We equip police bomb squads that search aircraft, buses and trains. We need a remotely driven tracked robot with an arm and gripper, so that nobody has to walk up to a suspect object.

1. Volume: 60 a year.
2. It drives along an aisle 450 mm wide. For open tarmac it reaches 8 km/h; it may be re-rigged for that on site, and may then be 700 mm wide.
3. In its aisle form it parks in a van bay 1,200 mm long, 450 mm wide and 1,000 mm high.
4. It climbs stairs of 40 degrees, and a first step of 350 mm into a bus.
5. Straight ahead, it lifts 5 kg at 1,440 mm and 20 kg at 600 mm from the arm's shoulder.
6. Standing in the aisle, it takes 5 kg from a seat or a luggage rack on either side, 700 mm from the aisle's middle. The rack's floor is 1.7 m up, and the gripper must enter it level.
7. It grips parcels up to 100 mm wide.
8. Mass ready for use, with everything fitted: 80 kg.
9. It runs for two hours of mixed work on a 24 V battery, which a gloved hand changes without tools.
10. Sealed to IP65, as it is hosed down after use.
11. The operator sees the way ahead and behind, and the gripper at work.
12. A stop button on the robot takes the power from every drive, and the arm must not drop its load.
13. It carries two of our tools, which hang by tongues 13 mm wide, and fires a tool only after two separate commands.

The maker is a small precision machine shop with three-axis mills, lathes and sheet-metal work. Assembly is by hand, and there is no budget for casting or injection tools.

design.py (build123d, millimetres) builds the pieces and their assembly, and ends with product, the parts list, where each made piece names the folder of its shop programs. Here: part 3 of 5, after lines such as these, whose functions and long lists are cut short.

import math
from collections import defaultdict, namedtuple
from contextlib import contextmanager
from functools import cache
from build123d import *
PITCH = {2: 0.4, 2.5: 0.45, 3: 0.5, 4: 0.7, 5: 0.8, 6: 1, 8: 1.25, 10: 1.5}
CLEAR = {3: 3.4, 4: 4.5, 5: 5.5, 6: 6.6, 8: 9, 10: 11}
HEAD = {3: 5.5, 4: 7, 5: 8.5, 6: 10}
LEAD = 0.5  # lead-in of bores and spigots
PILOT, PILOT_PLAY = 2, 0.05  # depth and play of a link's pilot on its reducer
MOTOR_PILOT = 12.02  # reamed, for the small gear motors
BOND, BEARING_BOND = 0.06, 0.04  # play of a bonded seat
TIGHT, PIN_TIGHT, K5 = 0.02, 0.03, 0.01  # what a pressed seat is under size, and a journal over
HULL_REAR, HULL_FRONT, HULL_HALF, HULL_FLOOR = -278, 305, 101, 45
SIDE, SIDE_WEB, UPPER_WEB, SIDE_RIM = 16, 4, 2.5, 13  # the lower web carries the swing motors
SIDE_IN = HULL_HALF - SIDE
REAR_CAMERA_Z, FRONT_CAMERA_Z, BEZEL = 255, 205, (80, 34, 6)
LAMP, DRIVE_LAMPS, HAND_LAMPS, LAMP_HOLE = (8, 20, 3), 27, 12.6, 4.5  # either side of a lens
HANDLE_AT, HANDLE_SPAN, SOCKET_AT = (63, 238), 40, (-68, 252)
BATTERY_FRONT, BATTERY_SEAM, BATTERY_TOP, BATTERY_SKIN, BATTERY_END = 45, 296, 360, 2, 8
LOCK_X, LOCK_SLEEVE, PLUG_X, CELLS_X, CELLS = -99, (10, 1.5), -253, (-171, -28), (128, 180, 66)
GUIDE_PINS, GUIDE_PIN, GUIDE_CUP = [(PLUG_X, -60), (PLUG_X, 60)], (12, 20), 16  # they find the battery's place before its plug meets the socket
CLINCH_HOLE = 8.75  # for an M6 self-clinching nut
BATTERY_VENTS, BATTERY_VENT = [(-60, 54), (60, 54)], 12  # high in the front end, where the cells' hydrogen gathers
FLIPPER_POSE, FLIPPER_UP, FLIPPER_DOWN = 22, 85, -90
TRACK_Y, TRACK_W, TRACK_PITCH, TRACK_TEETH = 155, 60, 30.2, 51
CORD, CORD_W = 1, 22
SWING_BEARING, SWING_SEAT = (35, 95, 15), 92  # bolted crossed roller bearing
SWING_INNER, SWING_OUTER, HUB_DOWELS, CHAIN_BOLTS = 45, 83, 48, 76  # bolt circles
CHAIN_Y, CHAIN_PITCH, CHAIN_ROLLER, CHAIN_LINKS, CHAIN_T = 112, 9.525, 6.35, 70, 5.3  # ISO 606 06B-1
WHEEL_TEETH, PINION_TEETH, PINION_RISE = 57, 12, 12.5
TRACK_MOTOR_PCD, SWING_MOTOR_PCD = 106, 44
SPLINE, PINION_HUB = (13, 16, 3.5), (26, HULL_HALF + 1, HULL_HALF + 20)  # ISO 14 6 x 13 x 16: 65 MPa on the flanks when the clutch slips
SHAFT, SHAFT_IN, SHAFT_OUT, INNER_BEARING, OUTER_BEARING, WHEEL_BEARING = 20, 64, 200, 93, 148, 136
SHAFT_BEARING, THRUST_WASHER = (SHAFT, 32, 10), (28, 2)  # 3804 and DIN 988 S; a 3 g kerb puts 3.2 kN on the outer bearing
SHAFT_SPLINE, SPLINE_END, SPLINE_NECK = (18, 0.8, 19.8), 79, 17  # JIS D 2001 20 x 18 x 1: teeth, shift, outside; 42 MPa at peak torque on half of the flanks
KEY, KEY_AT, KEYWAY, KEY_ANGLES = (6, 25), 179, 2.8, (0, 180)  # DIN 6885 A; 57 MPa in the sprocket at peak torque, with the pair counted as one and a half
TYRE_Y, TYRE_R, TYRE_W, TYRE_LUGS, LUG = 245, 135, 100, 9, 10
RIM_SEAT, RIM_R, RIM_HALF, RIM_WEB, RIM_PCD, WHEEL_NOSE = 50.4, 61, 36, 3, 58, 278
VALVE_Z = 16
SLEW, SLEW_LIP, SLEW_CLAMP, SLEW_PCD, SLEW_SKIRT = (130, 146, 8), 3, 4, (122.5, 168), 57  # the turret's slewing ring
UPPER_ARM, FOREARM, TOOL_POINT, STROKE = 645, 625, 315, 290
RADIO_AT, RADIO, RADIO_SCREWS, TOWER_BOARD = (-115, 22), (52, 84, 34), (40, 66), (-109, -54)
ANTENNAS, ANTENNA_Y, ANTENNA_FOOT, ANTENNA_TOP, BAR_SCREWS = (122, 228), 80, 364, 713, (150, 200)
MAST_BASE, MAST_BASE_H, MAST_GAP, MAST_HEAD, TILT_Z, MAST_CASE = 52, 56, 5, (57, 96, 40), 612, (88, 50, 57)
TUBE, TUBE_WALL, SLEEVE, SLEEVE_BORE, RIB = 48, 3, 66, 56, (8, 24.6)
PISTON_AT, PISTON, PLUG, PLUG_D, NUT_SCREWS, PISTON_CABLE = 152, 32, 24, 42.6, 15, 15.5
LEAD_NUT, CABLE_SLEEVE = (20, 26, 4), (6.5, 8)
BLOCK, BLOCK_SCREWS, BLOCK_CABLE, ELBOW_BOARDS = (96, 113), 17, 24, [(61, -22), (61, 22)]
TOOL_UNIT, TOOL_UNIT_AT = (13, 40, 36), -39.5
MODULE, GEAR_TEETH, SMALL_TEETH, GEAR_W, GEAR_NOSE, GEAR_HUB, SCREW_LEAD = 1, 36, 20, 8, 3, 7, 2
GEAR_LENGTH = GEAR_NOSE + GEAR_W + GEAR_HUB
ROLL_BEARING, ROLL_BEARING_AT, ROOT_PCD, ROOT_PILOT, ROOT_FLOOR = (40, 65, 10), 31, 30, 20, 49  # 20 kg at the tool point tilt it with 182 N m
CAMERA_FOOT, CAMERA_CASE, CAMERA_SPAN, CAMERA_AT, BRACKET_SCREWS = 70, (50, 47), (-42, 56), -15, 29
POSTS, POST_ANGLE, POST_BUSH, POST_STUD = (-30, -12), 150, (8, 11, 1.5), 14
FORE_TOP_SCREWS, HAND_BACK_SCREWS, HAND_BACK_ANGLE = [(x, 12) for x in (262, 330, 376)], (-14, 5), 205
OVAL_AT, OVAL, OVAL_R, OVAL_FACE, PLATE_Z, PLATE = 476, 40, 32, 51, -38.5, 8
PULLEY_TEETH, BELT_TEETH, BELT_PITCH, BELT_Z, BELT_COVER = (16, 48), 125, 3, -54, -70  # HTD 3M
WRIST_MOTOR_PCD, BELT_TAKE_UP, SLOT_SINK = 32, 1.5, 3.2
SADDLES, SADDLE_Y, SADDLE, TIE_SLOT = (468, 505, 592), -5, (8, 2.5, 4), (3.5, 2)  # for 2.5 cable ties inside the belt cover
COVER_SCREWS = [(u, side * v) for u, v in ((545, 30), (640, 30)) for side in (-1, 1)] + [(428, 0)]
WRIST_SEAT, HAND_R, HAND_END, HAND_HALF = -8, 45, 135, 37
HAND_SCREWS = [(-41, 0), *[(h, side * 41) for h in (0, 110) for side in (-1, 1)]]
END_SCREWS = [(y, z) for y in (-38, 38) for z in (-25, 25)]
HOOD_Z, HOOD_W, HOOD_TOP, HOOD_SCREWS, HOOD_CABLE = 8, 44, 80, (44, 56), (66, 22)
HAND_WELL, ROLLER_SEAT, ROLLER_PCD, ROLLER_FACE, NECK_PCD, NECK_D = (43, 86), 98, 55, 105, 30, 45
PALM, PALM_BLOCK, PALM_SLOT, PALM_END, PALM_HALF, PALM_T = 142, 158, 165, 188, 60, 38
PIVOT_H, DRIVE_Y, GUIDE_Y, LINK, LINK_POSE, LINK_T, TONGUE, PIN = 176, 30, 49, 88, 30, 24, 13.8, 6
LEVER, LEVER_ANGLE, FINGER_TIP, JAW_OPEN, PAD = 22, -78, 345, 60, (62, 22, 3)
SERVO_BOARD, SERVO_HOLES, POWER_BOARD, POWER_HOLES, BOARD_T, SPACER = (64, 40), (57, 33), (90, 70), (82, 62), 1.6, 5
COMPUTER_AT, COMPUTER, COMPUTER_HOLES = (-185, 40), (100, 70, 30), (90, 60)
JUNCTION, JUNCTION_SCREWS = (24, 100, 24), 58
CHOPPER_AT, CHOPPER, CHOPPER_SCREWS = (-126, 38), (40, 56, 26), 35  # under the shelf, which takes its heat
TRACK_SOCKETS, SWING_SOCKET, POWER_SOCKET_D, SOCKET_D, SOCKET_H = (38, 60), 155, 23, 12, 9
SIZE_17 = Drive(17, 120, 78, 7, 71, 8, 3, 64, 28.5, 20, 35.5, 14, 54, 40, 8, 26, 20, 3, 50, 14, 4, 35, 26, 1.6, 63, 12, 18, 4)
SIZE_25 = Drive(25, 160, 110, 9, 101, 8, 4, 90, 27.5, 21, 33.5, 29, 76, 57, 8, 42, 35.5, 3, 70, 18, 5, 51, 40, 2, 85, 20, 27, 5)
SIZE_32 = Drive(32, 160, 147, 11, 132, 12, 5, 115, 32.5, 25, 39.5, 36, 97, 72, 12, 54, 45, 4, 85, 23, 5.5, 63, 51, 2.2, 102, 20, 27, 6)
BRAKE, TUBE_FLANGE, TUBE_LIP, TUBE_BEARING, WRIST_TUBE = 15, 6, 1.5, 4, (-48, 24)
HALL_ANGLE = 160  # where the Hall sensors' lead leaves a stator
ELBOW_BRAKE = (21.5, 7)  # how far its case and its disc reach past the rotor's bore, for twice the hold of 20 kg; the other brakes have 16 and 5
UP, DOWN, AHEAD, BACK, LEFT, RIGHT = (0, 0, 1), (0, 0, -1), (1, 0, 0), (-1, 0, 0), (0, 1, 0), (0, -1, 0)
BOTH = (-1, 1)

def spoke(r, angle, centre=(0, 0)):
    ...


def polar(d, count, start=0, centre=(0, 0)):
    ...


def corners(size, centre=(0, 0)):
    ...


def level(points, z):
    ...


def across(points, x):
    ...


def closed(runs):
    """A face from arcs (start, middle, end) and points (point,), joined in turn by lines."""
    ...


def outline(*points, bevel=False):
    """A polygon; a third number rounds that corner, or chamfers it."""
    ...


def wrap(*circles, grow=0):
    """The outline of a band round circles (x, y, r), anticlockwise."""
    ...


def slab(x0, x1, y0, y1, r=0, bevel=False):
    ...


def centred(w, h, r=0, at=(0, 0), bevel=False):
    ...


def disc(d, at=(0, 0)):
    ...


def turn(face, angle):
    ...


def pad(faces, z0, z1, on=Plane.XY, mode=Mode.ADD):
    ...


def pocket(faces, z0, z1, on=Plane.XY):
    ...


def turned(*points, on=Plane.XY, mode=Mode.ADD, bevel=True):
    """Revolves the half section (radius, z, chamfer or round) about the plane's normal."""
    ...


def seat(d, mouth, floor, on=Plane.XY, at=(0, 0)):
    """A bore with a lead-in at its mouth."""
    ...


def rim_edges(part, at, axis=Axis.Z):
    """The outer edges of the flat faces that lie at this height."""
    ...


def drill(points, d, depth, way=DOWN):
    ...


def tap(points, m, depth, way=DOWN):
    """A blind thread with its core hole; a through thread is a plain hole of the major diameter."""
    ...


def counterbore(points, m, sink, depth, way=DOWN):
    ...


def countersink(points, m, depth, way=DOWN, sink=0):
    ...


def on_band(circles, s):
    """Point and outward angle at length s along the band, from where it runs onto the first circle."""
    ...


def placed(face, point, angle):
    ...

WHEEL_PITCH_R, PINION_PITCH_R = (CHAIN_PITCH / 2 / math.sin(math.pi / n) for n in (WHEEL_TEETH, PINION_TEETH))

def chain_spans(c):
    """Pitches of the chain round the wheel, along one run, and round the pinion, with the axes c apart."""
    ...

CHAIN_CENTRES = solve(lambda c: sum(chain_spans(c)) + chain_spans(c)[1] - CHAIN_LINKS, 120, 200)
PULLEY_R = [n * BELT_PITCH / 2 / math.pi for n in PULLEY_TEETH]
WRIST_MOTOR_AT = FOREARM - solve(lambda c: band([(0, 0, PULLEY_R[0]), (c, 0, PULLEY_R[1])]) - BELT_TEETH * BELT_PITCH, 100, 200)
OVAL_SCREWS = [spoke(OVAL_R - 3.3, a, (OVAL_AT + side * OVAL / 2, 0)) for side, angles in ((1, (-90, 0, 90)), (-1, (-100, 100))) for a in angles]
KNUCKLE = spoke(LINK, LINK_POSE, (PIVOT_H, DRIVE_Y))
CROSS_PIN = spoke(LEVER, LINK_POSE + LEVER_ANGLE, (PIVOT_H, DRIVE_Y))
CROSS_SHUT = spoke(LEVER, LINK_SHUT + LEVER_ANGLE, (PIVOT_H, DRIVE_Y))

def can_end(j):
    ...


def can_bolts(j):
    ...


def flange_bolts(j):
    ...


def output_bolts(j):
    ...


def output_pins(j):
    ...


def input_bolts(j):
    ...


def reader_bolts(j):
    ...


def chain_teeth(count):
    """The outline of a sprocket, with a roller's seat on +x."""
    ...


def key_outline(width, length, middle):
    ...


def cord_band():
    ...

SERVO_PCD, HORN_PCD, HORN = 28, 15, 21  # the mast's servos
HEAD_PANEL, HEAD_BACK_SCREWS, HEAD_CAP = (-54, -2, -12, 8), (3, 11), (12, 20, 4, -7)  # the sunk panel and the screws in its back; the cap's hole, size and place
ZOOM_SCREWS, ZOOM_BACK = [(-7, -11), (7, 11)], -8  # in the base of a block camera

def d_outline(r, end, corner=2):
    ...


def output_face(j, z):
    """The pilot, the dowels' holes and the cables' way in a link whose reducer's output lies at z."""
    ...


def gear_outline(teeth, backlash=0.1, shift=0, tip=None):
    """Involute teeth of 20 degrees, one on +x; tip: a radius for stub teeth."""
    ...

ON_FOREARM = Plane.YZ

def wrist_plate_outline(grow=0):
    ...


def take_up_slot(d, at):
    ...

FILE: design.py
def make_wrist_plate():
    """Reaches past the hand on its far side; its stub carries the wrist's reducer inside the hand. The motor slides in slots to tighten the belt."""
    j, back, wrist, motor_bolts = SIZE_17, PLATE_Z - PLATE, (FOREARM, 0), polar(WRIST_MOTOR_PCD, 4, 45, (WRIST_MOTOR_AT, 0))
    with BuildPart() as plate:
        pad(wrist_plate_outline(), back, PLATE_Z)
        pad(disc(j.od, wrist), PLATE_Z, WRIST_SEAT)
        seat(j.body, WRIST_SEAT, PLATE_Z, at=wrist)
        pocket([disc(36, wrist), disc(26, (OVAL_AT - 26, 0)), take_up_slot(22.1, (WRIST_MOTOR_AT, 0)), *[take_up_slot(CLEAR[3], p) for p in motor_bolts]], back, PLATE_Z)
        pocket([take_up_slot(HEAD[3] + 0.7, p) for p in motor_bolts], back, back + SLOT_SINK)
        tap([(FOREARM + x, y, WRIST_SEAT) for x, y in flange_bolts(j)], j.m, 8)
        countersink(level(OVAL_SCREWS, back), 4, PLATE, UP)
        tap(level(COVER_SCREWS, back), 3, 5.5, UP)
    return plate.part


def make_belt_cover():
    """The hand's cables are tied to three saddles on its floor, which keep them off the pulleys."""
    back, floor = PLATE_Z - PLATE, BELT_COVER + 2.5
    with BuildPart() as cover:
        pad(wrist_plate_outline(-0.5), BELT_COVER, back)
        fillet(rim_edges(cover, BELT_COVER), 12)
        with BuildPart(mode=Mode.SUBTRACT) as room:
            pad(wrist_plate_outline(-3), floor, back)
            fillet(rim_edges(room, floor), 9.5)
            pocket([disc(11, p) for p in COVER_SCREWS], BELT_COVER, back)
        pad([centred(*SADDLE[:2], at=(x, SADDLE_Y)) for x in SADDLES], floor, floor + SADDLE[2])
        pocket([centred(TIE_SLOT[0], SADDLE[1], at=(x, SADDLE_Y)) for x in SADDLES], floor, floor + TIE_SLOT[1])
        drill(level(COVER_SCREWS, back), CLEAR[3], 30)
        drill(level(COVER_SCREWS, back - 11.5), 6.5, 30)
    return cover.part


# Hand and gripper

def make_hand_housing():
    j = SIZE_17
    out = WRIST_SEAT + j.out
    with BuildPart() as housing:
        pad(d_outline(HAND_R, HAND_END, 3), -HAND_HALF, HAND_HALF)
        fillet(rim_edges(housing, -HAND_HALF), 2)
        seat(j.od + 2, -HAND_HALF, out - PILOT)
        output_face(j, out)
        pocket(d_outline(38, HAND_WELL[1], 8), out + 5, HAND_HALF)
        pocket(slab(*HAND_WELL, -35, 35, 8.5), 4 - HAND_HALF, HAND_HALF)
        pocket(centred(78, 64, 20), ROLLER_SEAT, HAND_END, ON_FOREARM)
        seat(48.05, ROLLER_SEAT, HAND_WELL[1] - 1, ON_FOREARM)
        drill(level(output_bolts(j), out + 5), CLEAR[j.m], 5)
        tap(across(polar(ROLLER_PCD, 4, 45), ROLLER_SEAT), 3, 7, BACK)
        tap(across(END_SCREWS, HAND_END), 3, 7, BACK)
        tap(level(HAND_SCREWS, HAND_HALF), 3, 7)
        tap([(h, HAND_R, HOOD_Z - 8) for h in HOOD_SCREWS], 3, 7, RIGHT)
        drill([(HOOD_CABLE[0], HAND_R, HOOD_CABLE[1])], 5.5, 8, RIGHT)
        drill([(*spoke(HAND_R, HAND_BACK_ANGLE), z) for z in HAND_BACK_SCREWS], 3, 6, (*spoke(-1, HAND_BACK_ANGLE), 0))
    return housing.part


def make_hand_cover():
    with BuildPart() as cover:
        pad(d_outline(HAND_R - 0.5, HAND_END - 0.5, 3), 0, 2.5)
        countersink(level(HAND_SCREWS, 2.5), 3, 2.5)
    return cover.part


def make_hand_end_plate():
    with BuildPart() as plate:
        pad(centred(2 * HAND_R - 4, 2 * HAND_HALF - 5, 6), 0, 5)
        chamfer(rim_edges(plate, 5), 1)
        seat(NECK_D + 7, 0, 4)
        pocket(disc(NECK_D + 1), 0, 5)
        countersink(level(END_SCREWS, 5), 3, 5)
    return plate.part


def make_camera_hood():
    low, high = HOOD_Z - HOOD_W / 2, HOOD_Z + HOOD_W / 2
    with BuildPart() as hood:
        pad(outline((20, HAND_R), (120, HAND_R), (118, HOOD_TOP, 3), (78, HOOD_TOP, 8), (22, HAND_R + 9, 4)), low, high)
        pocket(slab(HAND_R + 3, HOOD_TOP - 4, low + 4, high - 4, 2), 78, 121, ON_FOREARM)
        pocket(slab(HAND_R + 3, HAND_R + 21, low + 12, high - 4, 2), 62, 80, ON_FOREARM)
        drill([(HOOD_CABLE[0], HAND_R, HOOD_CABLE[1])], 5.5, 3, LEFT)
        counterbore([(h, HOOD_TOP, HOOD_Z - 8) for h in HOOD_SCREWS], 3, HOOD_TOP - HAND_R - 6, HOOD_TOP - HAND_R, RIGHT)
    return hood.part


def make_gripper_neck():
    """z along the hand."""
    end = PALM_BLOCK - 3
    with BuildPart() as neck:
        turned((7, ROLLER_FACE), (19.03, ROLLER_FACE), (19.03, ROLLER_FACE - 1.5, 0.3), (NECK_D / 2, ROLLER_FACE - 1.5, LEAD), (NECK_D / 2, end, 1), (18.5, end, LEAD), (18.5, ROLLER_FACE + 4), (7, ROLLER_FACE + 4))
        drill(level(polar(NECK_PCD, 6), ROLLER_FACE), CLEAR[3], 4, UP)
        for side in BOTH:
            drill([(side * NECK_D / 2, 0, PALM + 7)], 4, 5, (-side, 0, 0))
    return neck.part


PALM_PINS = [(PIVOT_H, side * y) for y in (DRIVE_Y, GUIDE_Y) for side in BOTH]


def make_gripper_body():
    """x along the hand, y across the jaws."""
    with BuildPart() as body:
        pad(outline(*[(h, side * y, r) for side, order in ((-1, 1), (1, -1)) for h, y, r in ((PALM_BLOCK, 42, 4), (PALM_BLOCK + 10, PALM_HALF, 6), (PALM_END, PALM_HALF, 8))[::order]]), -PALM_T / 2, PALM_T / 2)
        turned((0, PALM), (27, PALM, 1), (27, PALM_BLOCK), (0, PALM_BLOCK), on=Plane.YZ)
        pocket(slab(-PALM_HALF, PALM_HALF, -LINK_T / 2 - 0.2, LINK_T / 2 + 0.2), PALM_SLOT, PALM_END, Plane.YZ)
        seat(NECK_D + 0.05, PALM, PALM_BLOCK - 3, Plane.YZ)
        drill([(PALM, 0, 0)], 33, PALM_SLOT - 5 - PALM, AHEAD)
        drill([(PALM_SLOT, 0, 0)], MOTOR_PILOT, 5, BACK)
        countersink(across(polar(24, 2), PALM_SLOT), 3, 5, BACK)
        drill(level(PALM_PINS, PALM_T / 2), PIN - PIN_TIGHT, PALM_T)
        for side in BOTH:
            counterbore([(PALM + 7, 0, side * 27)], 4, 0.5, 6, (0, 0, -side))
    return body.part


def make_drive_link():
    """x from its pivot to the knuckle; both ends are forks, and the lever takes the crosshead's pin."""
    lever = spoke(LEVER, LEVER_ANGLE)
    with BuildPart() as link:
        pad(outline((-9.5, 8, 8), (lever[0] - 5.5, lever[1] - 6, 5), (lever[0] + 5.5, lever[1] - 6, 5), (14, -7, 6), (LINK + 7.5, -7.5, 7), (LINK + 7.5, 7.5, 7)), -LINK_T / 2, LINK_T / 2)
        pocket([slab(-10, 27, -30, 10), slab(LINK - 16, LINK + 10, -10, 10)], -TONGUE / 2 - 0.1, TONGUE / 2 + 0.1)
        drill(level([(0, 0), (LINK, 0)], LINK_T / 2), PIN + 0.05, LINK_T)
        drill([(*lever, LINK_T / 2)], 5 - PIN_TIGHT, LINK_T)
    return link.part


def make_guide_link():
    with BuildPart() as link:
        pad(wrap((0, 0, 6), (LINK, 0, 6)), -LINK_T / 2, LINK_T / 2)
        pocket(slab(LINK - 22, LINK + 10, -10, 10), -TONGUE / 2 - 0.1, TONGUE / 2 + 0.1)
        drill(level([(0, 0), (LINK, 0)], LINK_T / 2), PIN + 0.05, LINK_T)
    return link.part


def make_finger():
    """About its inner knuckle."""
    face, tip, outer = JAW_OPEN + PAD[2] - KNUCKLE[1], FINGER_TIP - KNUCKLE[0], GUIDE_Y - DRIVE_Y
    with BuildPart() as finger:
        pad(outline((-7, -7, 6), (14, -7, 6), (20, face, 4), (tip, face, 1), (tip, face + 8, 4), (16, outer + 7, 12), (-7, outer + 7, 6)), -LINK_T / 2, LINK_T / 2)
        for side in BOTH:
            pocket(slab(-10, 11, -20, 40), side * TONGUE / 2, side * LINK_T / 2)
        drill(level([(0, 0), (0, outer)], LINK_T / 2), PIN - PIN_TIGHT, LINK_T)
    return finger.part


def make_finger_pad():
    with BuildPart() as rubber:
        pad(centred(*PAD[:2], 2), 0, PAD[2])
    return rubber.part

def make_crosshead():
    with BuildPart() as head:
        pad(wrap((0, -13, 7), (0, 13, 7)), -TONGUE / 2, TONGUE / 2)
        pocket([wrap((0, side * (CROSS_SHUT[1] - 0.3), 2.53), (0, side * (CROSS_PIN[1] + 0.6), 2.53)) for side in BOTH], -TONGUE / 2, TONGUE / 2)
        drill([(7, 0, 0)], 8, 14, BACK)
    return head.part


def circuit_board(size, holes):
    with BuildPart() as board:
        pad(centred(*size, 2), 0, BOARD_T)
        drill(level(corners(holes), BOARD_T), 3.2, BOARD_T)
    return board.part


def make_servo_board():
    return circuit_board(SERVO_BOARD, SERVO_HOLES)


def make_power_board():
    return circuit_board(POWER_BOARD, POWER_HOLES)


# Bought parts, drawn simply to their sizes

STANDARD = {"Cap screw": "ISO4762", "Button screw": "ISO7380", "Countersunk screw": "ISO10642", "Hexagon screw": "ISO4017", "Set screw": "ISO4026"}
BUTTON = {3: (5.7, 1.65), 4: (7.6, 2.2), 5: (9.5, 2.75), 6: (10.5, 3.3)}


def hexagon(flats):
    return outline(*polar(flats / math.cos(math.pi / 6), 6))


@cache
def screw(kind, m, length):
    r, tip = m / 2, [(0, -length), (m / 2, -length, 0.6 * PITCH[m])]
    with BuildPart() as part:
        if kind == "Cap screw":
            top = m
            turned(*tip, (r, 0), (HEAD[m] / 2, 0), (HEAD[m] / 2, m, m / 10), (0, m))
        elif kind == "Button screw":
            head, top = BUTTON[m]
            turned(*tip, (r, 0), (head / 2, 0), (head / 2, 0.15 * top), (0.38 * head, 0.68 * top), (0.23 * head + 0.2, top), (0, top))
        elif kind == "Countersunk screw":
            top = 0
            turned(*tip, (r, -0.62 * m), (1.12 * m, 0), (0, 0))
        elif kind == "Set screw":
            top = 0
            turned(*tip, (r, 0), (0, 0))
        else:
            turned(*tip, (r, 0), (0, 0))
            pad(hexagon(10), 0, 4)
        if kind != "Hexagon screw":
            pocket(hexagon({"Cap screw": 0.8, "Set screw": 0.5}.get(kind, 0.62) * m), top - 0.35 * m, top)
    return part.part


@cache
def ring(bore, outside, z0, z1):
    with BuildPart() as part:
        turned((bore / 2, z0), (outside / 2, z0), (outside / 2, z1), (bore / 2, z1))
    return part.part


@cache
def dowel(d, length):
    with BuildPart() as pin:
        turned((0, 0), (d / 2, 0, d / 10), (d / 2, length, d / 10), (0, length))
    return pin.part


@cache
def nut(bore, flats, high):
    with BuildPart() as part:
        pad(hexagon(flats), 0, high)
        pocket(disc(bore), 0, high)
    return part.part


@cache
def race(bore, outside, wide, outer):
    split_at = bore + 0.317 * (outside - bore)
    return ring(split_at + 0.5, outside, 0, wide) if outer else ring(bore, split_at, 0, wide)


@cache
def pane(w, h, t, r):
    with BuildPart() as glass:
        pad(centred(w, h, r) if r else disc(w), 0, t)
    return glass.part


@cache
def key(width, length):
    with BuildPart() as part:
        pad(key_outline(width, length, 0), 0, width)
    return part.part


def threads(points, m, depth, way=DOWN, male=False, pitch=None):
    return [{"male": male, "d": m, "pitch": pitch or PITCH[m], "from": list(p), "to": list(Vector(*p) + Vector(way) * depth)} for p in points]


@cache
def reducer_housing(j):
    with BuildPart() as case:
        turned((j.ind / 2 + 3, -j.depth - 1.5), (j.motor / 2, -j.depth - 1.5), (j.motor / 2, -j.depth), (j.body / 2, -j.depth, LEAD), (j.body / 2, 0), (j.od / 2, 0), (j.od / 2, j.flange, LEAD), (j.body / 2, j.flange),
               (j.body / 2, j.out - 4, LEAD), (j.outd / 2 + 0.4, j.out - 4), (j.outd / 2 + 0.4, 2), (j.bore / 2 + 2.6, 2), (j.bore / 2 + 2.6, 2 - j.depth), (j.ind / 2 + 3, 2 - j.depth))
        drill(level(flange_bolts(j), j.flange), CLEAR[j.m], j.flange)
        drill(level(can_bolts(j), -j.depth), j.im, 7, UP)
    return case.part


@cache
def reducer_output(j):
    with BuildPart() as output:
        turned((j.bore / 2 + 2.6, 2.3), (j.outd / 2, 2.3), (j.outd / 2, j.out, LEAD), (j.bore / 2 + 4.2, j.out), (j.bore / 2 + 4.2, j.out - TUBE_LIP), (j.bore / 2 + 2.6, j.out - TUBE_LIP))
        drill(level(output_pins(j), j.out), j.pin - TIGHT, j.pin + 2)
        drill(level(output_bolts(j), j.out), j.m, 2.5 * j.m)
    return output.part


@cache
def reducer_input(j):
    with BuildPart() as shaft:
        turned((j.bore / 2, -j.end), (j.ind / 2, -j.end, 0.3), (j.ind / 2, 1.5 - j.depth), (j.bore / 2 + 2.5, 1.5 - j.depth), (j.bore / 2 + 2.5, j.out - TUBE_FLANGE - 1), (j.bore / 2, j.out - TUBE_FLANGE - 1))
        drill(level(input_bolts(j), -j.end), j.im, 6, UP)
    return shaft.part


@cache
def stator(j):
    top = -j.end - 4
    low, coil_in, coil_out = top - j.stack, j.gap / 2 + 1.3, j.motor / 2 - j.rim - 0.2
    with BuildPart() as part:
        turned((j.gap / 2, low), (coil_in, low), (coil_in, low - j.coil, 1), (coil_out, low - j.coil, 1), (coil_out, low), (j.motor / 2, low), (j.motor / 2, top), (coil_out, top), (coil_out, top + j.coil, 1),
               (coil_in, top + j.coil, 1), (coil_in, top), (j.gap / 2, top))
        pocket([turn(slab(j.gap / 2 - 1, j.gap / 2 + 1.2, -0.6, 0.6), 20 * k + 10) for k in range(18)], low, top)  # slot mouths
    return part.part


@cache
def magnets(j):
    with BuildPart() as part:
        pad(disc(j.gap - 1.2), -j.end - 6 - j.stack, -j.end - 2)
        pocket([disc(j.rotor), *[turn(slab(j.gap / 2 - 2.5, j.gap, -0.25, 0.25), 18 * k) for k in range(20)]], -j.end - 6 - j.stack, -j.end - 2)
    return part.part


def lead_at(j, angle=180):
    return spoke((j.gap + j.motor) / 4 + 0.5, angle)


@cache
def brake_body(j, case=16, friction=5):
    top, r = can_end(j), j.rotor / 2
    with BuildPart() as body:
        turned((r + 1, top), (j.can / 2, top), (j.can / 2, top - 4), (r + case, top - 4), (r + case, top - BRAKE, 1), (r + 1.5, top - BRAKE), (r + 1.5, top - BRAKE + TUBE_BEARING), (r + 1, top - BRAKE + TUBE_BEARING),
               (r + 1, top - 6.2), (r + friction + 0.5, top - 6.2), (r + friction + 0.5, top - 3.8), (r + 1, top - 3.8))
        drill(level(can_bolts(j), top), CLEAR[j.im], BRAKE)
        drill(level(can_bolts(j), top - 4), HEAD[j.im] + 1, BRAKE)
        drill([(*lead_at(j), top)], 4.5, BRAKE)
        drill([(*lead_at(j, HALL_ANGLE), top)], 3, BRAKE)
        drill(level(reader_bolts(j), top - BRAKE), 3, 6, UP)
    return body.part


@cache
def brake_disc(j, friction=5):
    with BuildPart() as part:
        turned((j.bore / 2, can_end(j) - 6), (j.rotor / 2 + friction, can_end(j) - 6), (j.rotor / 2 + friction, can_end(j) - 4), (j.bore / 2, can_end(j) - 4))
        drill(level(input_bolts(j), can_end(j) - 4), j.im + 0.2, 2)
    return part.part


def encoder_ring(j):
    return ring(j.tube, j.rotor - 2, can_end(j) - BRAKE - 6, can_end(j) - BRAKE - 1)


@cache
def encoder_reader():
    with BuildPart() as reader:
        pad(slab(-10.4, -3.5, -7, 7, 1), -6, 0)
        pad(slab(-4, 3.5, -8.5, 8.5, 1), -3, 0)
        drill([(0, side * 5, 0) for side in BOTH], CLEAR[3], 3)
    return reader.part


def swing_race(outer):
    bore, outside, wide = SWING_BEARING
    p, h, c = 33, 4.2, wide / 2
    with BuildPart() as part:
        if outer:
            turned((p + 0.25, 0), (outside / 2, 0, 0.7), (outside / 2, wide, 0.7), (p + 0.25, wide), (p + 0.25, c + h), (p + 0.25 + h, c), (p + 0.25, c - h))
            drill(level(polar(SWING_OUTER, 8, 22.5), wide), CLEAR[4], wide)
            drill(level(polar(SWING_OUTER, 8, 22.5), wide), 8, 4.4)
        else:
            turned((bore / 2, 0, 0.7), (p - 0.25, 0), (p - 0.25, c - h), (p, c - h), (p + h, c), (p, c + h), (p - 0.25, c + h), (p - 0.25, wide), (bore / 2, wide, 0.7))
            drill(level(polar(SWING_INNER, 8, 22.5), wide), 4, wide)
    return part.part


def track_motor_case():
    with BuildPart() as case:
        turned((0, 3), (28, 3, 2), (28, 24), (44, 24, 2), (44, SIDE_IN - 5), (58, SIDE_IN - 5), (58, SIDE_IN), (24.98, SIDE_IN), (24.98, SIDE_IN + 3, LEAD), (13.1, SIDE_IN + 3), (13.1, SIDE_IN - 2.9), (15.1, SIDE_IN - 2.9), (15.1, SHAFT_IN - 6.3), (0, SHAFT_IN - 6.3))
        drill(level(polar(TRACK_MOTOR_PCD, 4, 45), SIDE_IN), CLEAR[5], 5)
        pad([disc(d, (0, z)) for d, z in zip((POWER_SOCKET_D, SOCKET_D), TRACK_SOCKETS)], 40, 44 + SOCKET_H, Plane.YZ)  # M23 in, M12 on to the swing motor
    return case.part


def track_motor_output():
    (teeth, shift, outside), mouth = SHAFT_SPLINE, SIDE_IN + 4
    with BuildPart() as output:
        turned((0, SHAFT_IN - 6), (15, SHAFT_IN - 6), (15, SIDE_IN - 3), (13, SIDE_IN - 3), (13, mouth), (0, mouth))
        pocket(gear_outline(teeth, 0, shift, outside / 2 + 0.25), SHAFT_IN - 1, mouth)
        seat(teeth * MODULE, mouth, SHAFT_IN - 1)
        seat(outside + 1, mouth, mouth - 2)
    return output.part


def gear_motor(steps, pilot, shaft, pcd, count, m, start=45, socket=None):
    """A motor's case below z = 0, its mounting face: steps of (diameter, length), a pilot (diameter, height) and tapped holes."""
    points, z = [(shaft / 2 + 0.05, pilot[1]), (pilot[0] / 2 - 0.02, pilot[1]), (pilot[0] / 2 - 0.02, 0)], 0
    for d, length in steps:
        points += [(d / 2, z), (d / 2, z - length)]
        z -= length
    with BuildPart() as case:
        turned(*points, (0, z), (0, -10.2), (shaft / 2 + 0.05, -10.2))
        drill(level(polar(pcd, count, start), 0), m, 2.5 * m)
        if socket:
            pad(disc(SOCKET_D, (0, -socket)), 0, steps[-1][0] / 2 + SOCKET_H, Plane.YZ)
    return case.part


def spline_outline(play=0):
    root, tip, half = (size / 2 + play for size in SPLINE)
    a, b = (math.degrees(math.asin(half / r)) for r in (tip, root))
    return closed([tuple(Vector(*spoke(r, 60 * k + t)) for t in angles) for k in range(6) for r, angles in ((tip, (-a, 0, a)), (root, (b, 30, 60 - b)))])


def motor_shaft(d, length, splined=0, flat=0):
    with BuildPart() as shaft:
        turned((0, -10), (d / 2, -10), (d / 2, length - splined, LEAD * (not splined)), (0, length - splined))
        if splined:
            pad(spline_outline(), length - splined, length)
        if flat:
            pocket(slab(d / 2 - flat, d, -d, d), 5, length)
    return shaft.part


PINION_SCREW = (-PINION_HUB[0] / 2, 0, PINION_HUB[2] - 3)


def chain_pinion():
    with BuildPart() as pinion:
        pad(chain_teeth(PINION_TEETH), CHAIN_Y - CHAIN_T / 2, CHAIN_Y + CHAIN_T / 2)
        pad(disc(PINION_HUB[0]), *PINION_HUB[1:])
        pocket(spline_outline(0.02), *PINION_HUB[1:])
        drill([PINION_SCREW], 4, 7, AHEAD)
    return pinion.part


def chain_pins(high):
    """The chain's pins about the chain wheel, with x toward the pinion, and the angle of one pin on the pinion."""
    round_wheel, run, round_pinion = chain_spans(CHAIN_CENTRES)
    edge = math.degrees(math.acos((WHEEL_PITCH_R - PINION_PITCH_R) / CHAIN_CENTRES))
    seat_at = FLIPPER_POSE - 180 + PINION_RISE if high else 180 - FLIPPER_POSE + PINION_RISE
    pins = []
    for k in range(CHAIN_LINKS):
        t = k + (seat_at - edge) * WHEEL_TEETH / 360 % 1
        if t < round_wheel:
            pins.append(spoke(WHEEL_PITCH_R, edge + t * 360 / WHEEL_TEETH))
        elif t < round_wheel + run:
            pins.append(spoke((t - round_wheel) * CHAIN_PITCH, 90 - edge, spoke(WHEEL_PITCH_R, -edge)))
        elif t < round_wheel + run + round_pinion:
            phase = (t - round_wheel - run) * 360 / PINION_TEETH - edge
            pins.append(spoke(PINION_PITCH_R, phase, (CHAIN_CENTRES, 0)))
        else:
            pins.append(spoke((t - round_wheel - run - round_pinion) * CHAIN_PITCH, 90 + edge, spoke(PINION_PITCH_R, edge, (CHAIN_CENTRES, 0))))
    return pins, phase


def chain(high):
    pins = chain_pins(high)[0]
    plates = [wrap((*a, 4.1 + k % 2 * 0.1), (*b, 4.1 + k % 2 * 0.1)) for k, (a, b) in enumerate(zip(pins, pins[1:] + pins[:1]))]
    with BuildPart() as links:
        pad([disc(CHAIN_ROLLER, p) for p in pins], CHAIN_Y - 2.9, CHAIN_Y + 2.9)
        for side in BOTH:
            pad(plates[::2], CHAIN_Y + side * 2.9, CHAIN_Y + side * 4.3)
            pad(plates[1::2], CHAIN_Y + side * 4.3, CHAIN_Y + side * 5.4)
    return links.part


def tyre_section(grow, foot):
    r, half = TYRE_R - LUG + grow, TYRE_W / 2 - 2 + min(grow, 2)
    points = [(foot, RIM_HALF - 3 + min(grow, 0)), (RIM_R + 1.5 - min(grow, 0), RIM_HALF - 3 + min(grow, 0)), (78, half, 24), (r - 5, half, 26 + min(grow, 0) / 2), (r, 16, 60)]
    return outline(*points, *[(p[0], -p[1], *p[2:]) for p in points[::-1]])


def tyre_lug(angle, side):
    with BuildPart(mode=Mode.PRIVATE) as lug:
        with BuildSketch(Plane.XZ.rotated((0, 0, angle - 30))):
            add(tyre_section(LUG, RIM_SEAT))
        revolve(axis=Axis.Z, revolution_arc=60)
        pad(outline(*[(u, side * z) for u, z in ((-22, -6), (-12, -8), (22, 34), (26, 60), (14, 60), (10, 38))]), 100, TYRE_R + 5, Plane.YZ.rotated((0, 0, angle)), Mode.INTERSECT)
    return lug.part


def tyre():
    with BuildPart() as part:
        with BuildSketch(Plane.XZ):
            add(tyre_section(0, RIM_SEAT - 1))  # the beads are 2 % under the rim
        revolve(axis=Axis.Z)
        add([tyre_lug(180 * k / TYRE_LUGS + 3, (-1) ** k) for k in range(2 * TYRE_LUGS)])
        with BuildSketch(Plane.XZ):
            add(tyre_section(-5, RIM_SEAT + 2))
        revolve(axis=Axis.Z, mode=Mode.SUBTRACT)
    return part.part


def tyre_valve():
    with BuildPart() as valve:
        with BuildLine(Plane.XZ) as path:
            FilletPolyline((RIM_SEAT - 1, VALVE_Z), (RIM_SEAT - 13, VALVE_Z), (RIM_SEAT - 13, RIM_HALF - 2), radius=6)
        with BuildSketch(Plane((RIM_SEAT - 1, 0, VALVE_Z), LEFT, AHEAD)):
            Circle(3.85)
        sweep(path=path.line)
    return valve.part


def lock_nut():
    with BuildPart() as part:
        pad(hexagon(10), 0, 5.2)
        turned((0, 5.2), (4.7, 5.2), (4.7, 7, 0.7), (0, 7))
        pocket(disc(6), 0, 7)
    return part.part


def wheel_bolt():
    with BuildPart() as bolt:
        turned((0, -95), (5, -95, 0.9), (5, 0), (13, 0), (13, 5, 1), (0, 5))
        pad(centred(16, 16, 1.5, bevel=True), 5, 18)
    return bolt.part


def circlip():
    with BuildPart() as clip:
        turned((9.5, 0), (11.8, 0), (11.8, 1.2), (9.5, 1.2))
        pocket(slab(5, 15, -1.5, 1.5), 0, 1.2)
    return clip.part


def star_knob():
    with BuildPart() as knob:
        turned((0, -16), (3, -16, 0.6), (3, 0), (7, 0), (7, 8), (16, 10), (16, 18, 2), (0, 18))
        pocket([disc(10, p) for p in polar(37, 6)], 5, 18)
    return knob.part


def bow_handle():
    with BuildPart() as handle:
        with BuildLine(Plane.XZ) as path:
            FilletPolyline((-HANDLE_SPAN / 2, 0), (-HANDLE_SPAN / 2, 24), (HANDLE_SPAN / 2, 24), (HANDLE_SPAN / 2, 0), radius=9)
        with BuildSketch(Plane((-HANDLE_SPAN / 2, 0, 0))):
            Circle(4)
        sweep(path=path.line)
        drill([(side * HANDLE_SPAN / 2, 0, 0) for side in BOTH], 4, 9, UP)
    return handle.part


def lathe_part(*points):
    with BuildPart() as part:
        turned(*points)
    return part.part


def box_unit(size, lugs=None, holes=(), d=0, way=DOWN, depth=3):
    """A box that stands on z = 0, on a flange with holes, or with tapped holes in its base."""
    with BuildPart() as box:
        pad(centred(*size[:2], 3), 0, size[2])
        if lugs:
            pad(centred(*lugs, 3), 0, 3)
        if holes:
            drill(level(holes, 0), d, depth, UP)
    return box.part


def board_camera():
    with BuildPart() as camera:
        pad(centred(34, 24, 2), -32, 0)
        turned((0, 0), (8, 0), (8, 6, LEAD), (0, 6))
        drill([(side * 14, 0, 0) for side in BOTH], 3, 7)
    return camera.part


def zoom_camera():
    with BuildPart() as camera:
        pad(centred(38, 36, 4, (19, 0)), -20, 34, Plane.YZ)
        pad(disc(24, (19, 0)), 34, 45, Plane.YZ)
        drill([(x, 0, z) for x, z in ZOOM_SCREWS], 3, 6, LEFT)
    return camera.part


def hollow_servo(d, length, bore, horn, holes, m, flange=0):
    """The case of a hollow-shaft actuator, below z = 0."""
    with BuildPart() as case:
        turned((bore / 2, -length), (d / 2, -length, 1), (d / 2, 0), (horn / 2 + 0.05, 0), (horn / 2 + 0.05, -8.2), (bore / 2, -8.2))
        if flange:
            turned((horn / 2 + 0.05, 0), (flange / 2, 0), (flange / 2, 4), (horn / 2 + 0.05, 4))
        drill(level(holes, 4 if flange else 0), CLEAR[m] if flange else m, 4 if flange else 7)
    return case.part


def horn(d, high, bore, holes):
    with BuildPart() as output:
        turned((bore / 2, -8), (d / 2, -8), (d / 2, high, 0.3), (bore / 2, high))
        drill(level(holes, high), 3, 7)
    return output.part


def lead_screw():
    return lathe_part((0, BLOCK[0] - 4), (5, BLOCK[0] - 4, LEAD), (5, BLOCK[1] + GEAR_LENGTH), (6, BLOCK[1] + GEAR_LENGTH), (6, PISTON_AT + PISTON + STROKE + 8, 1), (0, PISTON_AT + PISTON + STROKE + 8))


def lead_nut():
    with BuildPart() as part:
        pad(disc(TUBE), PISTON_AT - LEAD_NUT[2], PISTON_AT)
        pad(disc(LEAD_NUT[0]), PISTON_AT, PISTON_AT + LEAD_NUT[1])
        pocket([disc(12.1), disc(CABLE_SLEEVE[1] + 0.4, (0, -PISTON_CABLE)), *[disc(CLEAR[4], (side * NUT_SCREWS, 0)) for side in BOTH]], PISTON_AT - LEAD_NUT[2], PISTON_AT + PISTON)
    return part.part


BELT_PATH = [(WRIST_MOTOR_AT, 0, PULLEY_R[0]), (FOREARM, 0, PULLEY_R[1])]
BELT_SPOTS = [on_band(BELT_PATH, BELT_PITCH * (k + 0.5)) for k in range(BELT_TEETH)]
PULLEY_PHASES = [next(angle for point, angle in BELT_SPOTS if abs(math.dist(point, c[:2]) - c[2]) < 1e-6) for c in BELT_PATH]


def wrist_belt():
    with BuildPart() as belt:
        with BuildSketch(Plane.XY.offset(BELT_Z - 4.5)):
            add(wrap(*BELT_PATH, grow=0.85))
            add(wrap(*BELT_PATH, grow=-0.38), mode=Mode.SUBTRACT)
            add([placed(outline((0, -0.85), (0, 0.85), (-1.5, 0.45), (-1.5, -0.45)), *spot) for spot in BELT_SPOTS])
        extrude(amount=9)
    return belt.part


def pulley(big):
    r, teeth = PULLEY_R[big] - 0.39, PULLEY_TEETH[big]
    with BuildPart() as part:
        pad(disc(2 * r), BELT_Z - 5, BELT_Z + 5)
        pocket([turn(outline((r + 0.5, -1.1), (r + 0.5, 1.1), (r - 1.25, 0.55), (r - 1.25, -0.55)), 360 * k / teeth) for k in range(teeth)], BELT_Z - 5, BELT_Z + 5)
        for side in BOTH:
            pad(disc(2 * r + 4), BELT_Z + side * 5, BELT_Z + side * 6)
        if big:
            face = WRIST_SEAT - SIZE_17.end
            pad(disc(31), BELT_Z + 6, face + 2)
            pocket(disc(SIZE_17.ind + 0.03), face, face + 2)
            pocket(disc(27), BELT_Z - 6, BELT_Z + 5)
            drill(level(input_bolts(SIZE_17), face), CLEAR[3], 6)
        pocket(disc(SIZE_17.bore if big else 6.03), BELT_Z - 6, 0)
        if not big:
            pad(slab(2.52, 4, -2.5, 2.5), BELT_Z - 6, BELT_Z + 6)  # the bore's flat
    return part.part


# The list of pieces: name -> (shape, entry)

SATIN, DARK, BLACK, BRIGHT, OLIVE = "#8c8479 paint", "#3a3a3a paint", "#1c1c1e paint", "aluminium", "#6c6a5c paint"
A6061, A7075, A5052, A6063, ACETAL, STAINLESS = "aluminium 6061-T6", "aluminium 7075-T6", "aluminium 5052-H32", "aluminium 6063-T6", "acetal (POM)", "stainless steel 303"
PIECES = {}


def made(material, finish, *names):
    for name in names:
        folder = name.lower().replace(" ", "_")
        PIECES[name] = globals()["make_" + folder], {"folder": folder, "material": material, "finish": finish}


def bought(name, shape, what, material=None, finish=None, grams=None, **more):
    PIECES[name] = shape, {"bought": what, **{k: v for k, v in (("material", material), ("finish", finish), ("grams", grams)) if v}, **more}


made(A6061, DARK, "Side plate right", "Side plate left", "Tower", "Pedestal", "Shoulder ring", "Magazine plate", "Motor eccentric")
made(A6061, SATIN, "Front deck", "Camera bezel", "Battery rear end", "Battery front end", "Lock wing", "Tower cover", "Antenna bar", "Mast plate", "Mast base", "Mast head", "Mast head cover", "Mast camera case", "Mast camera cover",
     "Shoulder housing", "Shoulder cover", "Sleeve flange", "Elbow housing", "Elbow barrel", "Elbow cap", "Camera bracket", "Forearm root", "Wrist motor housing", "Oval cap", "Wrist plate", "Hand housing", "Hand cover", "Hand end plate",
     "Slew housing", "Sleeve strip", "Roll housing", "Roll cap")
made(A6061, BRIGHT, "Shelf", "Long tool fork", "Short tool fork", "Inner tube", "Bearing block", "Bearing retainer", "Board carrier", "Gripper neck", "Wrist cable tube", "Lock sleeve", "Piston", "Slew clamp", "Battery cleat",
     *[f"{part} {size}" for part in ("Motor can", "Rotor hub", "Cable tube", "Tube flange", "Tube carrier") for size in (17, 25, 32)])
made(A6061, BLACK, "Wheel hub", "Rim half", "Gripper body")
made(A6061, OLIVE, "Tower back plate", "Rail post", "Drive sprocket", "Inner wheel", "Cheek")
made(A5052, SATIN, "Belly pan", "Rear lid", "Battery tray", "Battery cover")
made(A6063, SATIN, "Sleeve", "Collar", "Forearm tube")
made(A6063, OLIVE, "Skid")
made(A6063, BRIGHT, "Step wall")
made(A7075, OLIVE, "Flipper arm", "Flipper blade")
made(A7075, DARK, "Flipper hub")
made(A7075, "#3a3a3a anodised aluminium", "Chain wheel", "Coupling driver 17", "Coupling driver 25", "Roll journal")
made(A7075, BLACK, "Drive link", "Guide link", "Finger")
made(ACETAL, "#38383a plastic", "Idler disc", "Slide rail", "Slide strip", "Slide shoe", "Guide bush")
made(STAINLESS, "stainless steel", "Idler axle")
made("stainless steel 420", "stainless steel", "Drive shaft")
made("steel C45", "blackened steel", "Screw gear", "Motor pinion")
made("phosphor bronze", "bronze", "Crosshead", "Coupling cross 17", "Coupling cross 25")
made("brass C260", "brass", "Floor shim", "Side shim")
made("PA12", SATIN, "Hump cover", "Belt cover", "Elbow camera case", "Camera hood")
made("rubber NR", "black rubber", "Track", "Finger pad")
made("foam", "black rubber", "Lid gasket", "Corner plug")  # closed-cell EPDM
made("FR4", "green", "Servo board", "Power board")

# The reducers are of the high-torque series: on average 51, 140 and 281 N m, at peak 70, 229 and 484. Size 32 has the stock outline;
# 17 and 25 are ordered with a narrow flange and eight screws to a circle, to fit the arm. Their output bearings may be tilted with
# 124, 258 and 580 N m: enough for wrist, elbow and shoulder, while turret and forearm stand in bearings of their own.
for j, grams, motor, brake in ((SIZE_17, (582, 180, 68), "50 x 14, 24 V, 0.42 N m at 2.1 A", (112, 49, 170, 0.5)), (SIZE_25, (1500, 420, 128), "70 x 18, 24 V, 1.25 N m at 4.8 A", (272, 112, 290, 1.5)),
                               (SIZE_32, (3250, 900, 210), "85 x 23, 24 V, 2.4 N m at 5.4 A", (470, 195, 390, 3))):
    unit = f"strain wave reducer, high-torque hollow unit {j.size}, {j.ratio} to 1, flange {j.od}, bore {j.bore}, with sealed crossed roller output bearing and two dowel holes"
    bought(f"Reducer {j.size} housing", lambda j=j: reducer_housing(j), unit, "alloy steel", "grey steel", grams[0], threads=threads(level(can_bolts(j), -j.depth), j.im, 7, UP))
    bought(f"Reducer {j.size} output", lambda j=j: reducer_output(j), unit, "bearing steel", "bright steel", grams[1], threads=threads(level(output_bolts(j), j.out), j.m, 2.5 * j.m))
    bought(f"Reducer {j.size} input", lambda j=j: reducer_input(j), unit, "alloy steel", "bright steel", grams[2], threads=threads(level(input_bolts(j), -j.end), j.im, 6, UP))
    unit = f"frameless torque motor {motor}, Hall sensors and thermistor"
    bought(f"Stator {j.size}", lambda j=j: stator(j), unit, "laminated silicon steel and copper", "copper", brake[0])
    bought(f"Rotor {j.size}", lambda j=j: magnets(j), unit, "steel ring with neodymium magnets", "nickel", brake[1])
    unit = f"slim spring-applied brake {brake[3]} N m, 24 V 8 W, hollow"
    bought(f"Brake {j.size} body", lambda j=j: brake_body(j), unit, "steel", "blackened steel", brake[2], threads=threads(level(reader_bolts(j), can_end(j) - BRAKE), 3, 6, UP))
    bought(f"Brake {j.size} disc", lambda j=j: brake_disc(j), unit, "steel", "grey steel", j.rotor // 2)
    bought(f"Encoder ring {j.size}", lambda j=j: encoder_ring(j), f"magnetic encoder ring {j.rotor - 2}, absolute 18 bit", "steel", "grey steel", round(j.rotor ** 2 / 48))
unit = "slim spring-applied brake 2.8 N m, 24 V 8 W, hollow, body 83"
bought("Elbow brake body", lambda: brake_body(SIZE_25, *ELBOW_BRAKE), unit, "steel", "blackened steel", 380, threads=threads(level(reader_bolts(SIZE_25), can_end(SIZE_25) - BRAKE), 3, 6, UP))
bought("Elbow brake disc", lambda: brake_disc(SIZE_25, ELBOW_BRAKE[1]), unit, "steel", "grey steel", 25)
bought("Encoder reader", encoder_reader, "magnetic encoder reader, absolute 18 bit, 5 V, with battery-backed turn counter", "plastic", "black plastic", 6)

unit = "bolted crossed roller bearing 35 x 95 x 15, sealed, static 22.3 kN"
bought("Swing bearing outer ring", lambda: swing_race(True), unit, "bearing steel", "ground steel", 371)
bought("Swing bearing inner ring", lambda: swing_race(False), unit, "bearing steel", "ground steel", 249, threads=threads(level(polar(SWING_INNER, 8, 22.5), 15), 4, 15))
for name, what, size, grams in (("Shaft bearing", "double row angular contact ball bearing 3804-2RS, 20 x 32 x 10, static 4.9 kN", SHAFT_BEARING, (8, 13)),
                                ("Slewing bearing", "thin crossed roller bearing 130 x 146 x 8, sealed, static 21 kN and 1400 N m", SLEW, (70, 130)),
                                ("Roll bearing", "crossed roller bearing 40 x 65 x 10, sealed, static 10.6 kN and 276 N m", ROLL_BEARING, (43, 117)),
                                *[(f"Tube bearing {j.tube}", f"thin section ball bearing {j.tube} x {j.guide} x {TUBE_BEARING}, shielded", (j.tube, j.guide, TUBE_BEARING), grams) for j, grams in ((SIZE_17, (1, 2)), (SIZE_25, (2, 4)))],
                                ("Wheel bearing", "thin section ball bearing 60 x 78 x 10, sealed", (60, 78, 10), (38, 66)),
                                ("Idler bearing", "double row ball bearing 3001-2RS, 12 x 28 x 12", (12, 28, 12), (9, 23)), ("Screw bearing", "double row angular contact ball bearing 3200, 10 x 30 x 14", (10, 30, 14), (13, 37))):
    for part, outer in (("inner", False), ("outer", True)):
        bought(f"{name} {part} ring", lambda size=size, outer=outer: race(*size, outer), what, "bearing steel", "steel", grams[outer])
unit = "flat brushless gear motor 24 V 400 W, 15 to 1, 190 rpm, 20 N m, hollow output with spline JIS D 2001 20 x 18 x 1, with brake, encoder, CAN driver with a run input for safe torque off and brake, M23 hybrid inlet 30 A and fused M12 outlet 10 A"
bought("Track motor case", track_motor_case, unit, "aluminium", "black paint", 1420)
bought("Track motor output", track_motor_output, unit, "steel", "steel", 130)
unit = "brushless planetary gear motor 52 mm, 24 V 100 W, 353 to 1, 30 N m, sealed splined output for 2.5 kN radial, with brake, slip clutch, multi-turn absolute encoder behind the clutch and CAN driver with a run input for safe torque off and brake"
bought("Swing motor case", lambda: gear_motor(((52, 88), (42, 52), (40, 30)), (32, 2.5), SPLINE[1], SWING_MOTOR_PCD, 4, 4, socket=SWING_SOCKET), unit, "steel", "black paint", 1250, threads=threads(level(polar(SWING_MOTOR_PCD, 4, 45), 0), 4, 10))
bought("Swing motor output", lambda: motor_shaft(SPLINE[1], PINION_HUB[2] - HULL_HALF + SIDE_WEB, PINION_HUB[2] - PINION_HUB[1]), unit, "steel", "steel", 48)
bought("Chain pinion", chain_pinion, "sprocket 06B-1, 12 teeth, hardened, splined bore ISO 14 6 x 13 x 16, M4 set screw hole", "steel", "blackened steel", 68, threads=threads([PINION_SCREW], 4, 5, AHEAD))
for name, high in (("Upper chain", True), ("Lower chain", False)):
    bought(name, lambda high=high: chain(high), f"nickel-plated simplex chain ISO 606 06B, 8.9 kN, {CHAIN_LINKS} links, with connecting link", "steel", "steel", 273)
bought("Track cord", cord_band, f"endless aramid cord band {CORD_W} x {CORD}, {TRACK_TEETH * TRACK_PITCH:.0f} long, rubberised", "aramid fabric", "black rubber", 42)
bought("Tyre", tyre, "pneumatic tyre 11 x 4.00-4, chevron tread, with inner tube and a rim band over the rim's joint and holes", "rubber", "black rubber", 900)
bought("Tyre valve", tyre_valve, "angled valve of the inner tube, with cap", "brass", "black plastic", 10)
bought("Wheel bolt", wheel_bolt, "square head collar bolt DIN 478 M10 x 95, with locking patch", "stainless steel", "stainless steel", 95, threads=threads([(0, 0, -69)], 10, 26, male=True))
bought("Circlip", circlip, "shaft circlip DIN 471 20 x 1.2", "spring steel", "blackened steel", 1.3, flexible=True)
bought("Shaft seal", lambda: ring(24, 32.1, 0, 4), "shaft seal 24 x 32 x 4, NBR", "rubber NBR", "black rubber", 2)
bought("Thrust washer", lambda: ring(SHAFT, THRUST_WASHER[0], 0, THRUST_WASHER[1]), "hardened support washer DIN 988 S 20 x 28 x 2", "spring steel", "blackened steel", 4.7)
bought("Neck seal", lambda: ring(NECK_D, NECK_D + 7, 0, 4), "shaft seal 45 x 52 x 4, NBR", "rubber NBR", "black rubber", 3)
bought("Wiper", lambda: ring(TUBE - 0.1, 54, 0, 4), "rod wiper 48 x 54 x 4, NBR", "rubber NBR", "black rubber", 3)
bought("Key 6", lambda: key(*KEY), f"parallel key DIN6885 A {KEY[0]} x {KEY[0]} x {KEY[1]}, steel C45", "steel", "steel", 6.7)
bought("Rail knob", star_knob, "star knob 32, stud M6 x 16", "plastic", "black plastic", 14, threads=threads([(0, 0, 0)], 6, 16, male=True))
bought("Handle", bow_handle, "bow handle 8, centres 40, M4", "stainless steel", "stainless steel", 30, threads=threads([(side * HANDLE_SPAN / 2, 0, 0) for side in BOTH], 4, 9, UP))
bought("Lock nut M6", lock_nut, "ISO7040 M6")
bought("Washer M6", lambda: ring(6.4, 12, 0, 1.6), "ISO7089 M6", finish="stainless steel")
bought("Screw nut", lambda: nut(10, 16, 5), "ISO4035 M10x0.75")
bought("Clinch nut", lambda: lathe_part((3, -0.9), (CLINCH_HOLE / 2, -0.9), (CLINCH_HOLE / 2, 0), (5.5, 0), (5.5, 11, 1), (0, 11), (0, 9.5), (3, 9.5)), "self-clinching blind nut M6, closed end", "stainless steel", "stainless steel", 6, threads=threads([(0, 0, -0.9)], 6, 9, UP))
bought("Guide pin", lambda: lathe_part((0, -10), (3, -10, 0.6), (3, 0), (GUIDE_PIN[0] / 2, 0), (GUIDE_PIN[0] / 2, 12), (1.5, GUIDE_PIN[1]), (0, GUIDE_PIN[1])), "tapered locating pin 12 x 20, stud M6", "stainless steel", "stainless steel", 15, threads=threads([(0, 0, 0)], 6, 10, male=True))
bought("Guide cup", lambda r=GUIDE_PIN[0] / 2 + 0.2, top=GUIDE_PIN[1] + 1: lathe_part((r, 0, 1), (GUIDE_CUP / 2, 0), (GUIDE_CUP / 2, BATTERY_SKIN), (10, BATTERY_SKIN), (10, 4), (GUIDE_CUP / 2, 4), (GUIDE_CUP / 2, top + 2), (0, top + 2), (0, top), (r, top)),
       "closed locating bush for a 12 pin, flange 20", "nylon", "black plastic", 2.5)
bought("Lock rod", lambda: lathe_part((0, -95), (3, -95, 0.6), (3, 0), (0, 0)), "ROD M6x95")
bought("Spacer", lambda: ring(3.2, 6, 0, SPACER), "spacer sleeve 3.2 x 6 x 5", "nylon", "white plastic", 0.1)
for d, flats, grams in ((BATTERY_VENT, 15, 2), (16, 19, 3), (22, 26, 3)):
    bought(f"Panel nut M{d}", lambda d=d, flats=flats: nut(d, flats, 3), f"panel nut M{d} x 1", "brass", "nickel", grams, threads=threads([(0, 0, 3)], d, 3, pitch=1))
bought("Service socket", lambda: lathe_part((0, -20), (8, -20), (8, 0), (13, 0), (13, 4), (11, 4), (11, 16, 1.5), (0, 16)), "circular panel socket M16 with cap, 8 poles, IP67, for diagnosis", "brass", "black plastic", 30, threads=threads([(0, 0, 0)], 16, 12, male=True, pitch=1))
bought("Stop button", lambda: lathe_part((0, -34), (8, -34), (8, 0), (11, 0), (11, 5), (8, 5), (8, 15), (15, 16), (15, 27, 4), (0, 27)), "latching mushroom stop switch, M16, head 30, 2 NC with positive opening, IP67", "plastic", "red plastic", 25, threads=threads([(0, 0, 0)], 16, 14, male=True, pitch=1))
bought("Key switch", lambda: lathe_part((0, -30), (8, -30), (8, 0), (10, 0), (10, 3, 0.5), (7, 3), (7, 7, 1), (0, 7)), "panel key switch M16, on and off, 24 V 5 A, IP67", "zinc", "chrome", 25, threads=threads([(0, 0, 0)], 16, 14, male=True, pitch=1))
bought("Vent", lambda: lathe_part((0, -7), (3, -7, 0.6), (3, 0), (5, 0), (5, 4, 1), (0, 4)), "membrane vent M6, IP68", "stainless steel", "stainless steel", 3, threads=threads([(0, 0, 0)], 6, 7, male=True))
bought("Battery vent", lambda r=BATTERY_VENT / 2: lathe_part((0, -6.5), (r, -6.5, 0.6), (r, 0), (8.5, 0), (8.5, 6, 1.5), (0, 6)), f"membrane vent M{BATTERY_VENT} x 1 for battery boxes, passes hydrogen, 1.6 l/min at 70 mbar, IP68", "nylon", "black plastic", 2,
       threads=threads([(0, 0, 0)], BATTERY_VENT, 6.5, male=True, pitch=1))
bought("Battery socket", lambda: lathe_part((0, -13), (11, -13), (11, 0), (14, 0), (14, 3), (8, 3), (8, 12, 1), (0, 12)), "blind-mate panel connector M22, 2 poles of 125 A and 4 signal poles, IP67", "plastic", "black plastic", 25, threads=threads([(0, 0, 0)], 22, 10, male=True, pitch=1))
bought("Battery plug", lambda: lathe_part((8.1, 1.1), (14.1, 1.1), (14.1, 0), (16.5, 0), (16.5, 4), (12, 4), (12, 25), (0, 25), (0, 11), (8.1, 11)), "blind-mate cable connector, 2 poles of 125 A and 4 signal poles, sealed", "plastic", "black plastic", 25)
bought("Cell block", lambda: box_unit(CELLS), "NiMH battery 12 V 17 Ah, ten high-rate F cells, with thermistor, thermal fuse and 150 A link fuse", "cells in shrink sleeve", "blue plastic", 2600)
bought("Computer", lambda: box_unit((78, 66, COMPUTER[2]), COMPUTER[:2], corners(COMPUTER_HOLES), CLEAR[3]), "embedded computer 12 V 10 W, with CAN and its 120 ohm terminator, balanced video switch with three inputs and one output, stop input, two thermistor inputs and inclination sensor", "aluminium", "black paint", 240)
bought("Contactor", lambda: box_unit((38, 34, 46), (64, 20), [(-26, 0), (26, 0)], CLEAR[4]), "DC contactor 150 A, coil 24 V 3 W", "plastic", "black plastic", 190)
bought("Main fuse", lambda: box_unit((38, 20, 22), (64, 18), [(-26, 0), (26, 0)], CLEAR[4]), "fuse holder with MIDI fuse 125 A and blade fuse 5 A, 32 V", "plastic", "black plastic", 45)
bought("Junction box", lambda: box_unit(JUNCTION, (20, 2 * JUNCTION_SCREWS + 12), [(0, side * JUNCTION_SCREWS) for side in BOTH], CLEAR[4]), "fused junction box 24 V 125 A, slow fuses 4 x 30 A, 15 A and 10 A, with surge clamp, poles for 12 V, run line, CAN and a video pair, keyed sockets", "plastic", "black plastic", 130)
bought("Braking chopper", lambda: box_unit(CHOPPER, (20, 2 * CHOPPER_SCREWS + 12), [(0, side * CHOPPER_SCREWS) for side in BOTH], CLEAR[4]), "braking chopper with resistor for a 24 V rail, switches at 29.5 V, 2.2 ohm, 400 W for 30 s", "aluminium", "aluminium", 190)
bought("Case screw", lambda: screw("Button screw", 3, 6), "thread-forming screw for plastics 3 x 6, button head", "stainless steel", "stainless steel", 0.4, threads=threads([(0, 0, 0)], 3, 6, male=True, pitch=-1.3))

bought("Blanking cap", lambda r=HEAD_CAP[0] / 2: lathe_part((0, -3), (r, -3, 0.4), (r, 0), (HEAD_CAP[1] / 2, 0), (HEAD_CAP[1] / 2, HEAD_CAP[2], 2.5), (0, HEAD_CAP[2])), "domed blanking cap for a 12 hole, head 20", "nylon", "black plastic", 1.5)
bought("Grommet", lambda: lathe_part((1.25, -1.5), (4.5, -1.5), (4.5, 0), (3.25, 0), (3.25, 2), (4.5, 2), (4.5, 3.5), (1.25, 3.5)), "sealing grommet, hole 6.5, wall 2, for a 2.5 cable", "rubber EPDM", "black rubber", 0.3)
for hole, bore, flange in ((LAMP_HOLE, 2.5, 7), (7, 6, 9), (12, 10.6, 15), (20, 18, 23)):
    bought(f"Cable bush {hole}", lambda r=(hole - BOND) / 2, a=bore / 2, b=flange / 2: lathe_part((a, -3), (r, -3), (r, 0), (b, 0), (b, 0.8), (a, 0.8)), f"flanged cable bush for a {hole} hole, bore {bore}", "nylon", "black plastic", 0.2)
SLEEVE_LENGTHS = (BLOCK[1] - BLOCK[0] + GEAR_NOSE + GEAR_W + 1, LEAD_NUT[2] + PISTON + PLUG)  # the first shields the cable from the screw gear, the second lines the piston
for length in SLEEVE_LENGTHS:
    bought(f"Cable sleeve {length}", lambda length=length: ring(*CABLE_SLEEVE, 0, length), f"cable guide sleeve {CABLE_SLEEVE[0]} x {CABLE_SLEEVE[1]} x {length}", "nylon", "white plastic", round(length / 50, 1))
bought("Radio", lambda: box_unit(RADIO, None, corners(RADIO_SCREWS), 4, depth=8), "data and video radio, two balanced video inputs, two antennas, 12 V 8 W", "aluminium", "grey paint", 220, threads=threads(level(corners(RADIO_SCREWS), 0), 4, 8, UP))
bought("Antenna", lambda: lathe_part((0, -12), (4, -12, 0.6), (4, 0), (7.5, 0), (7.5, 22), (5, 22), (5, 32), (7, 32), (7, 52), (5.5, 56), (5.5, ANTENNA_TOP - ANTENNA_FOOT - 110), (6.5, ANTENNA_TOP - ANTENNA_FOOT - 106), (6.5, ANTENNA_TOP - ANTENNA_FOOT, 3), (0, ANTENNA_TOP - ANTENNA_FOOT)),
       "rod antenna 350, stud M8", "glass fibre", "light grey plastic", 70, threads=threads([(0, 0, 0)], 8, 12, male=True))
bought("Tool terminal", lambda: lathe_part((0, -POST_STUD), (2, -POST_STUD, 0.4), (2, 0), (5.5, 0), (5.5, 6), (3, 6), (3, 9), (5.5, 9), (5, 18, 1), (0, 18)), "insulated binding post, stud M4 x 14", "brass", "black plastic", 8, threads=threads([(0, 0, 0)], 4, POST_STUD, male=True))
bought("Terminal bush", lambda r=POST_BUSH[0] / 2, f=POST_BUSH[1] / 2: lathe_part((2.05, -2.8), (r, -2.8), (r, 0), (f, 0), (f, POST_BUSH[2]), (2.05, POST_BUSH[2])), "insulating shoulder bush for M4, 8 x 11", "nylon", "black plastic", 0.3)
bought("Terminal nut", lambda: nut(4, 7, 3.2), "ISO4032 M4")
bought("Tool unit", lambda: box_unit(TOOL_UNIT), "potted tool safety switch 24 V, CAN with coded commands: isolated current-limited output, own fuse and store, arming relay and second switch in series, terminals shunted until armed", "plastic", "black plastic", 32)
bought("Board camera", board_camera, "colour camera module 12 V 1 W, wide lens, balanced video output, with two switched lamp outputs", "aluminium", "black paint", 35, threads=threads([(side * 14, 0, 0) for side in BOTH], 3, 7))
bought("Lamp", lambda: pane(*LAMP, 3.5), "white LED module 12 V 0.7 W, 8 x 20 x 3", "aluminium", "white plastic", 1.2)
bought("Zoom camera", zoom_camera, "block camera 12 V 3 W, zoom lens, balanced video output", "aluminium", "black paint", 95, threads=threads([(x, 0, z) for x, z in ZOOM_SCREWS], 3, 6, LEFT))
for name, size in (("Drive window", (BEZEL[0] - 8.4, BEZEL[1] - 8.4, 2, 4)), ("Mast window", (26, 26, 1.5, 0)), ("Elbow window", (CAMERA_CASE[0] - 6.2, CAMERA_CASE[1] - 6.2, 3, 5)), ("Hand window", (HOOD_TOP - HAND_R - 7.2, HOOD_W - 8.2, 1.5, 2))):
    bought(name, lambda size=size: pane(*size), f"toughened glass window {size[0]:g} x {size[1]:g} x {size[2]:g}", "glass", "clear", round(size[0] * size[1] * size[2] / 400))
unit = "hollow-shaft servo actuator 36 mm, 24 V, 1 N m, IP65, with encoder and CAN driver with a run input"
bought("Mast servo case", lambda: hollow_servo(36, 28, 7, HORN, polar(SERVO_PCD + 2, 4, 45), 3), unit, "aluminium", "black paint", 70, threads=threads(level(polar(SERVO_PCD + 2, 4, 45), 0), 3, 7))
bought("Mast servo output", lambda: horn(HORN, 4 + MAST_GAP, 7, polar(HORN_PCD, 4, 45)), unit, "aluminium", "aluminium", 14, threads=threads(level(polar(HORN_PCD, 4, 45), 4 + MAST_GAP), 3, 7))
unit = "hollow-shaft strain wave actuator size 11, 24 V 30 W, 100 to 1, 10 N m, with brake, encoder, CAN driver with a run input for safe torque off and brake, and fused 2 A outlet"
bought("Roll actuator case", lambda: hollow_servo(48, 45, 12.56, 38, polar(ROLLER_PCD, 4, 45), 3, 62), unit, "steel", "black paint", 340)
bought("Roll actuator output", lambda: horn(38, ROLLER_FACE - ROLLER_SEAT, 12.56, polar(NECK_PCD, 6)), unit, "steel", "steel", 90, threads=threads(level(polar(NECK_PCD, 6), ROLLER_FACE - ROLLER_SEAT), 3, 7))
unit = "capsule slip ring 12.5 mm, 6 circuits, 2 A"
bought("Slip ring body", lambda: lathe_part((0, -30), (6.25, -30), (6.25, -9), (3.05, -9), (3.05, -24), (0, -24)), unit, "plastic", "black plastic", 6)
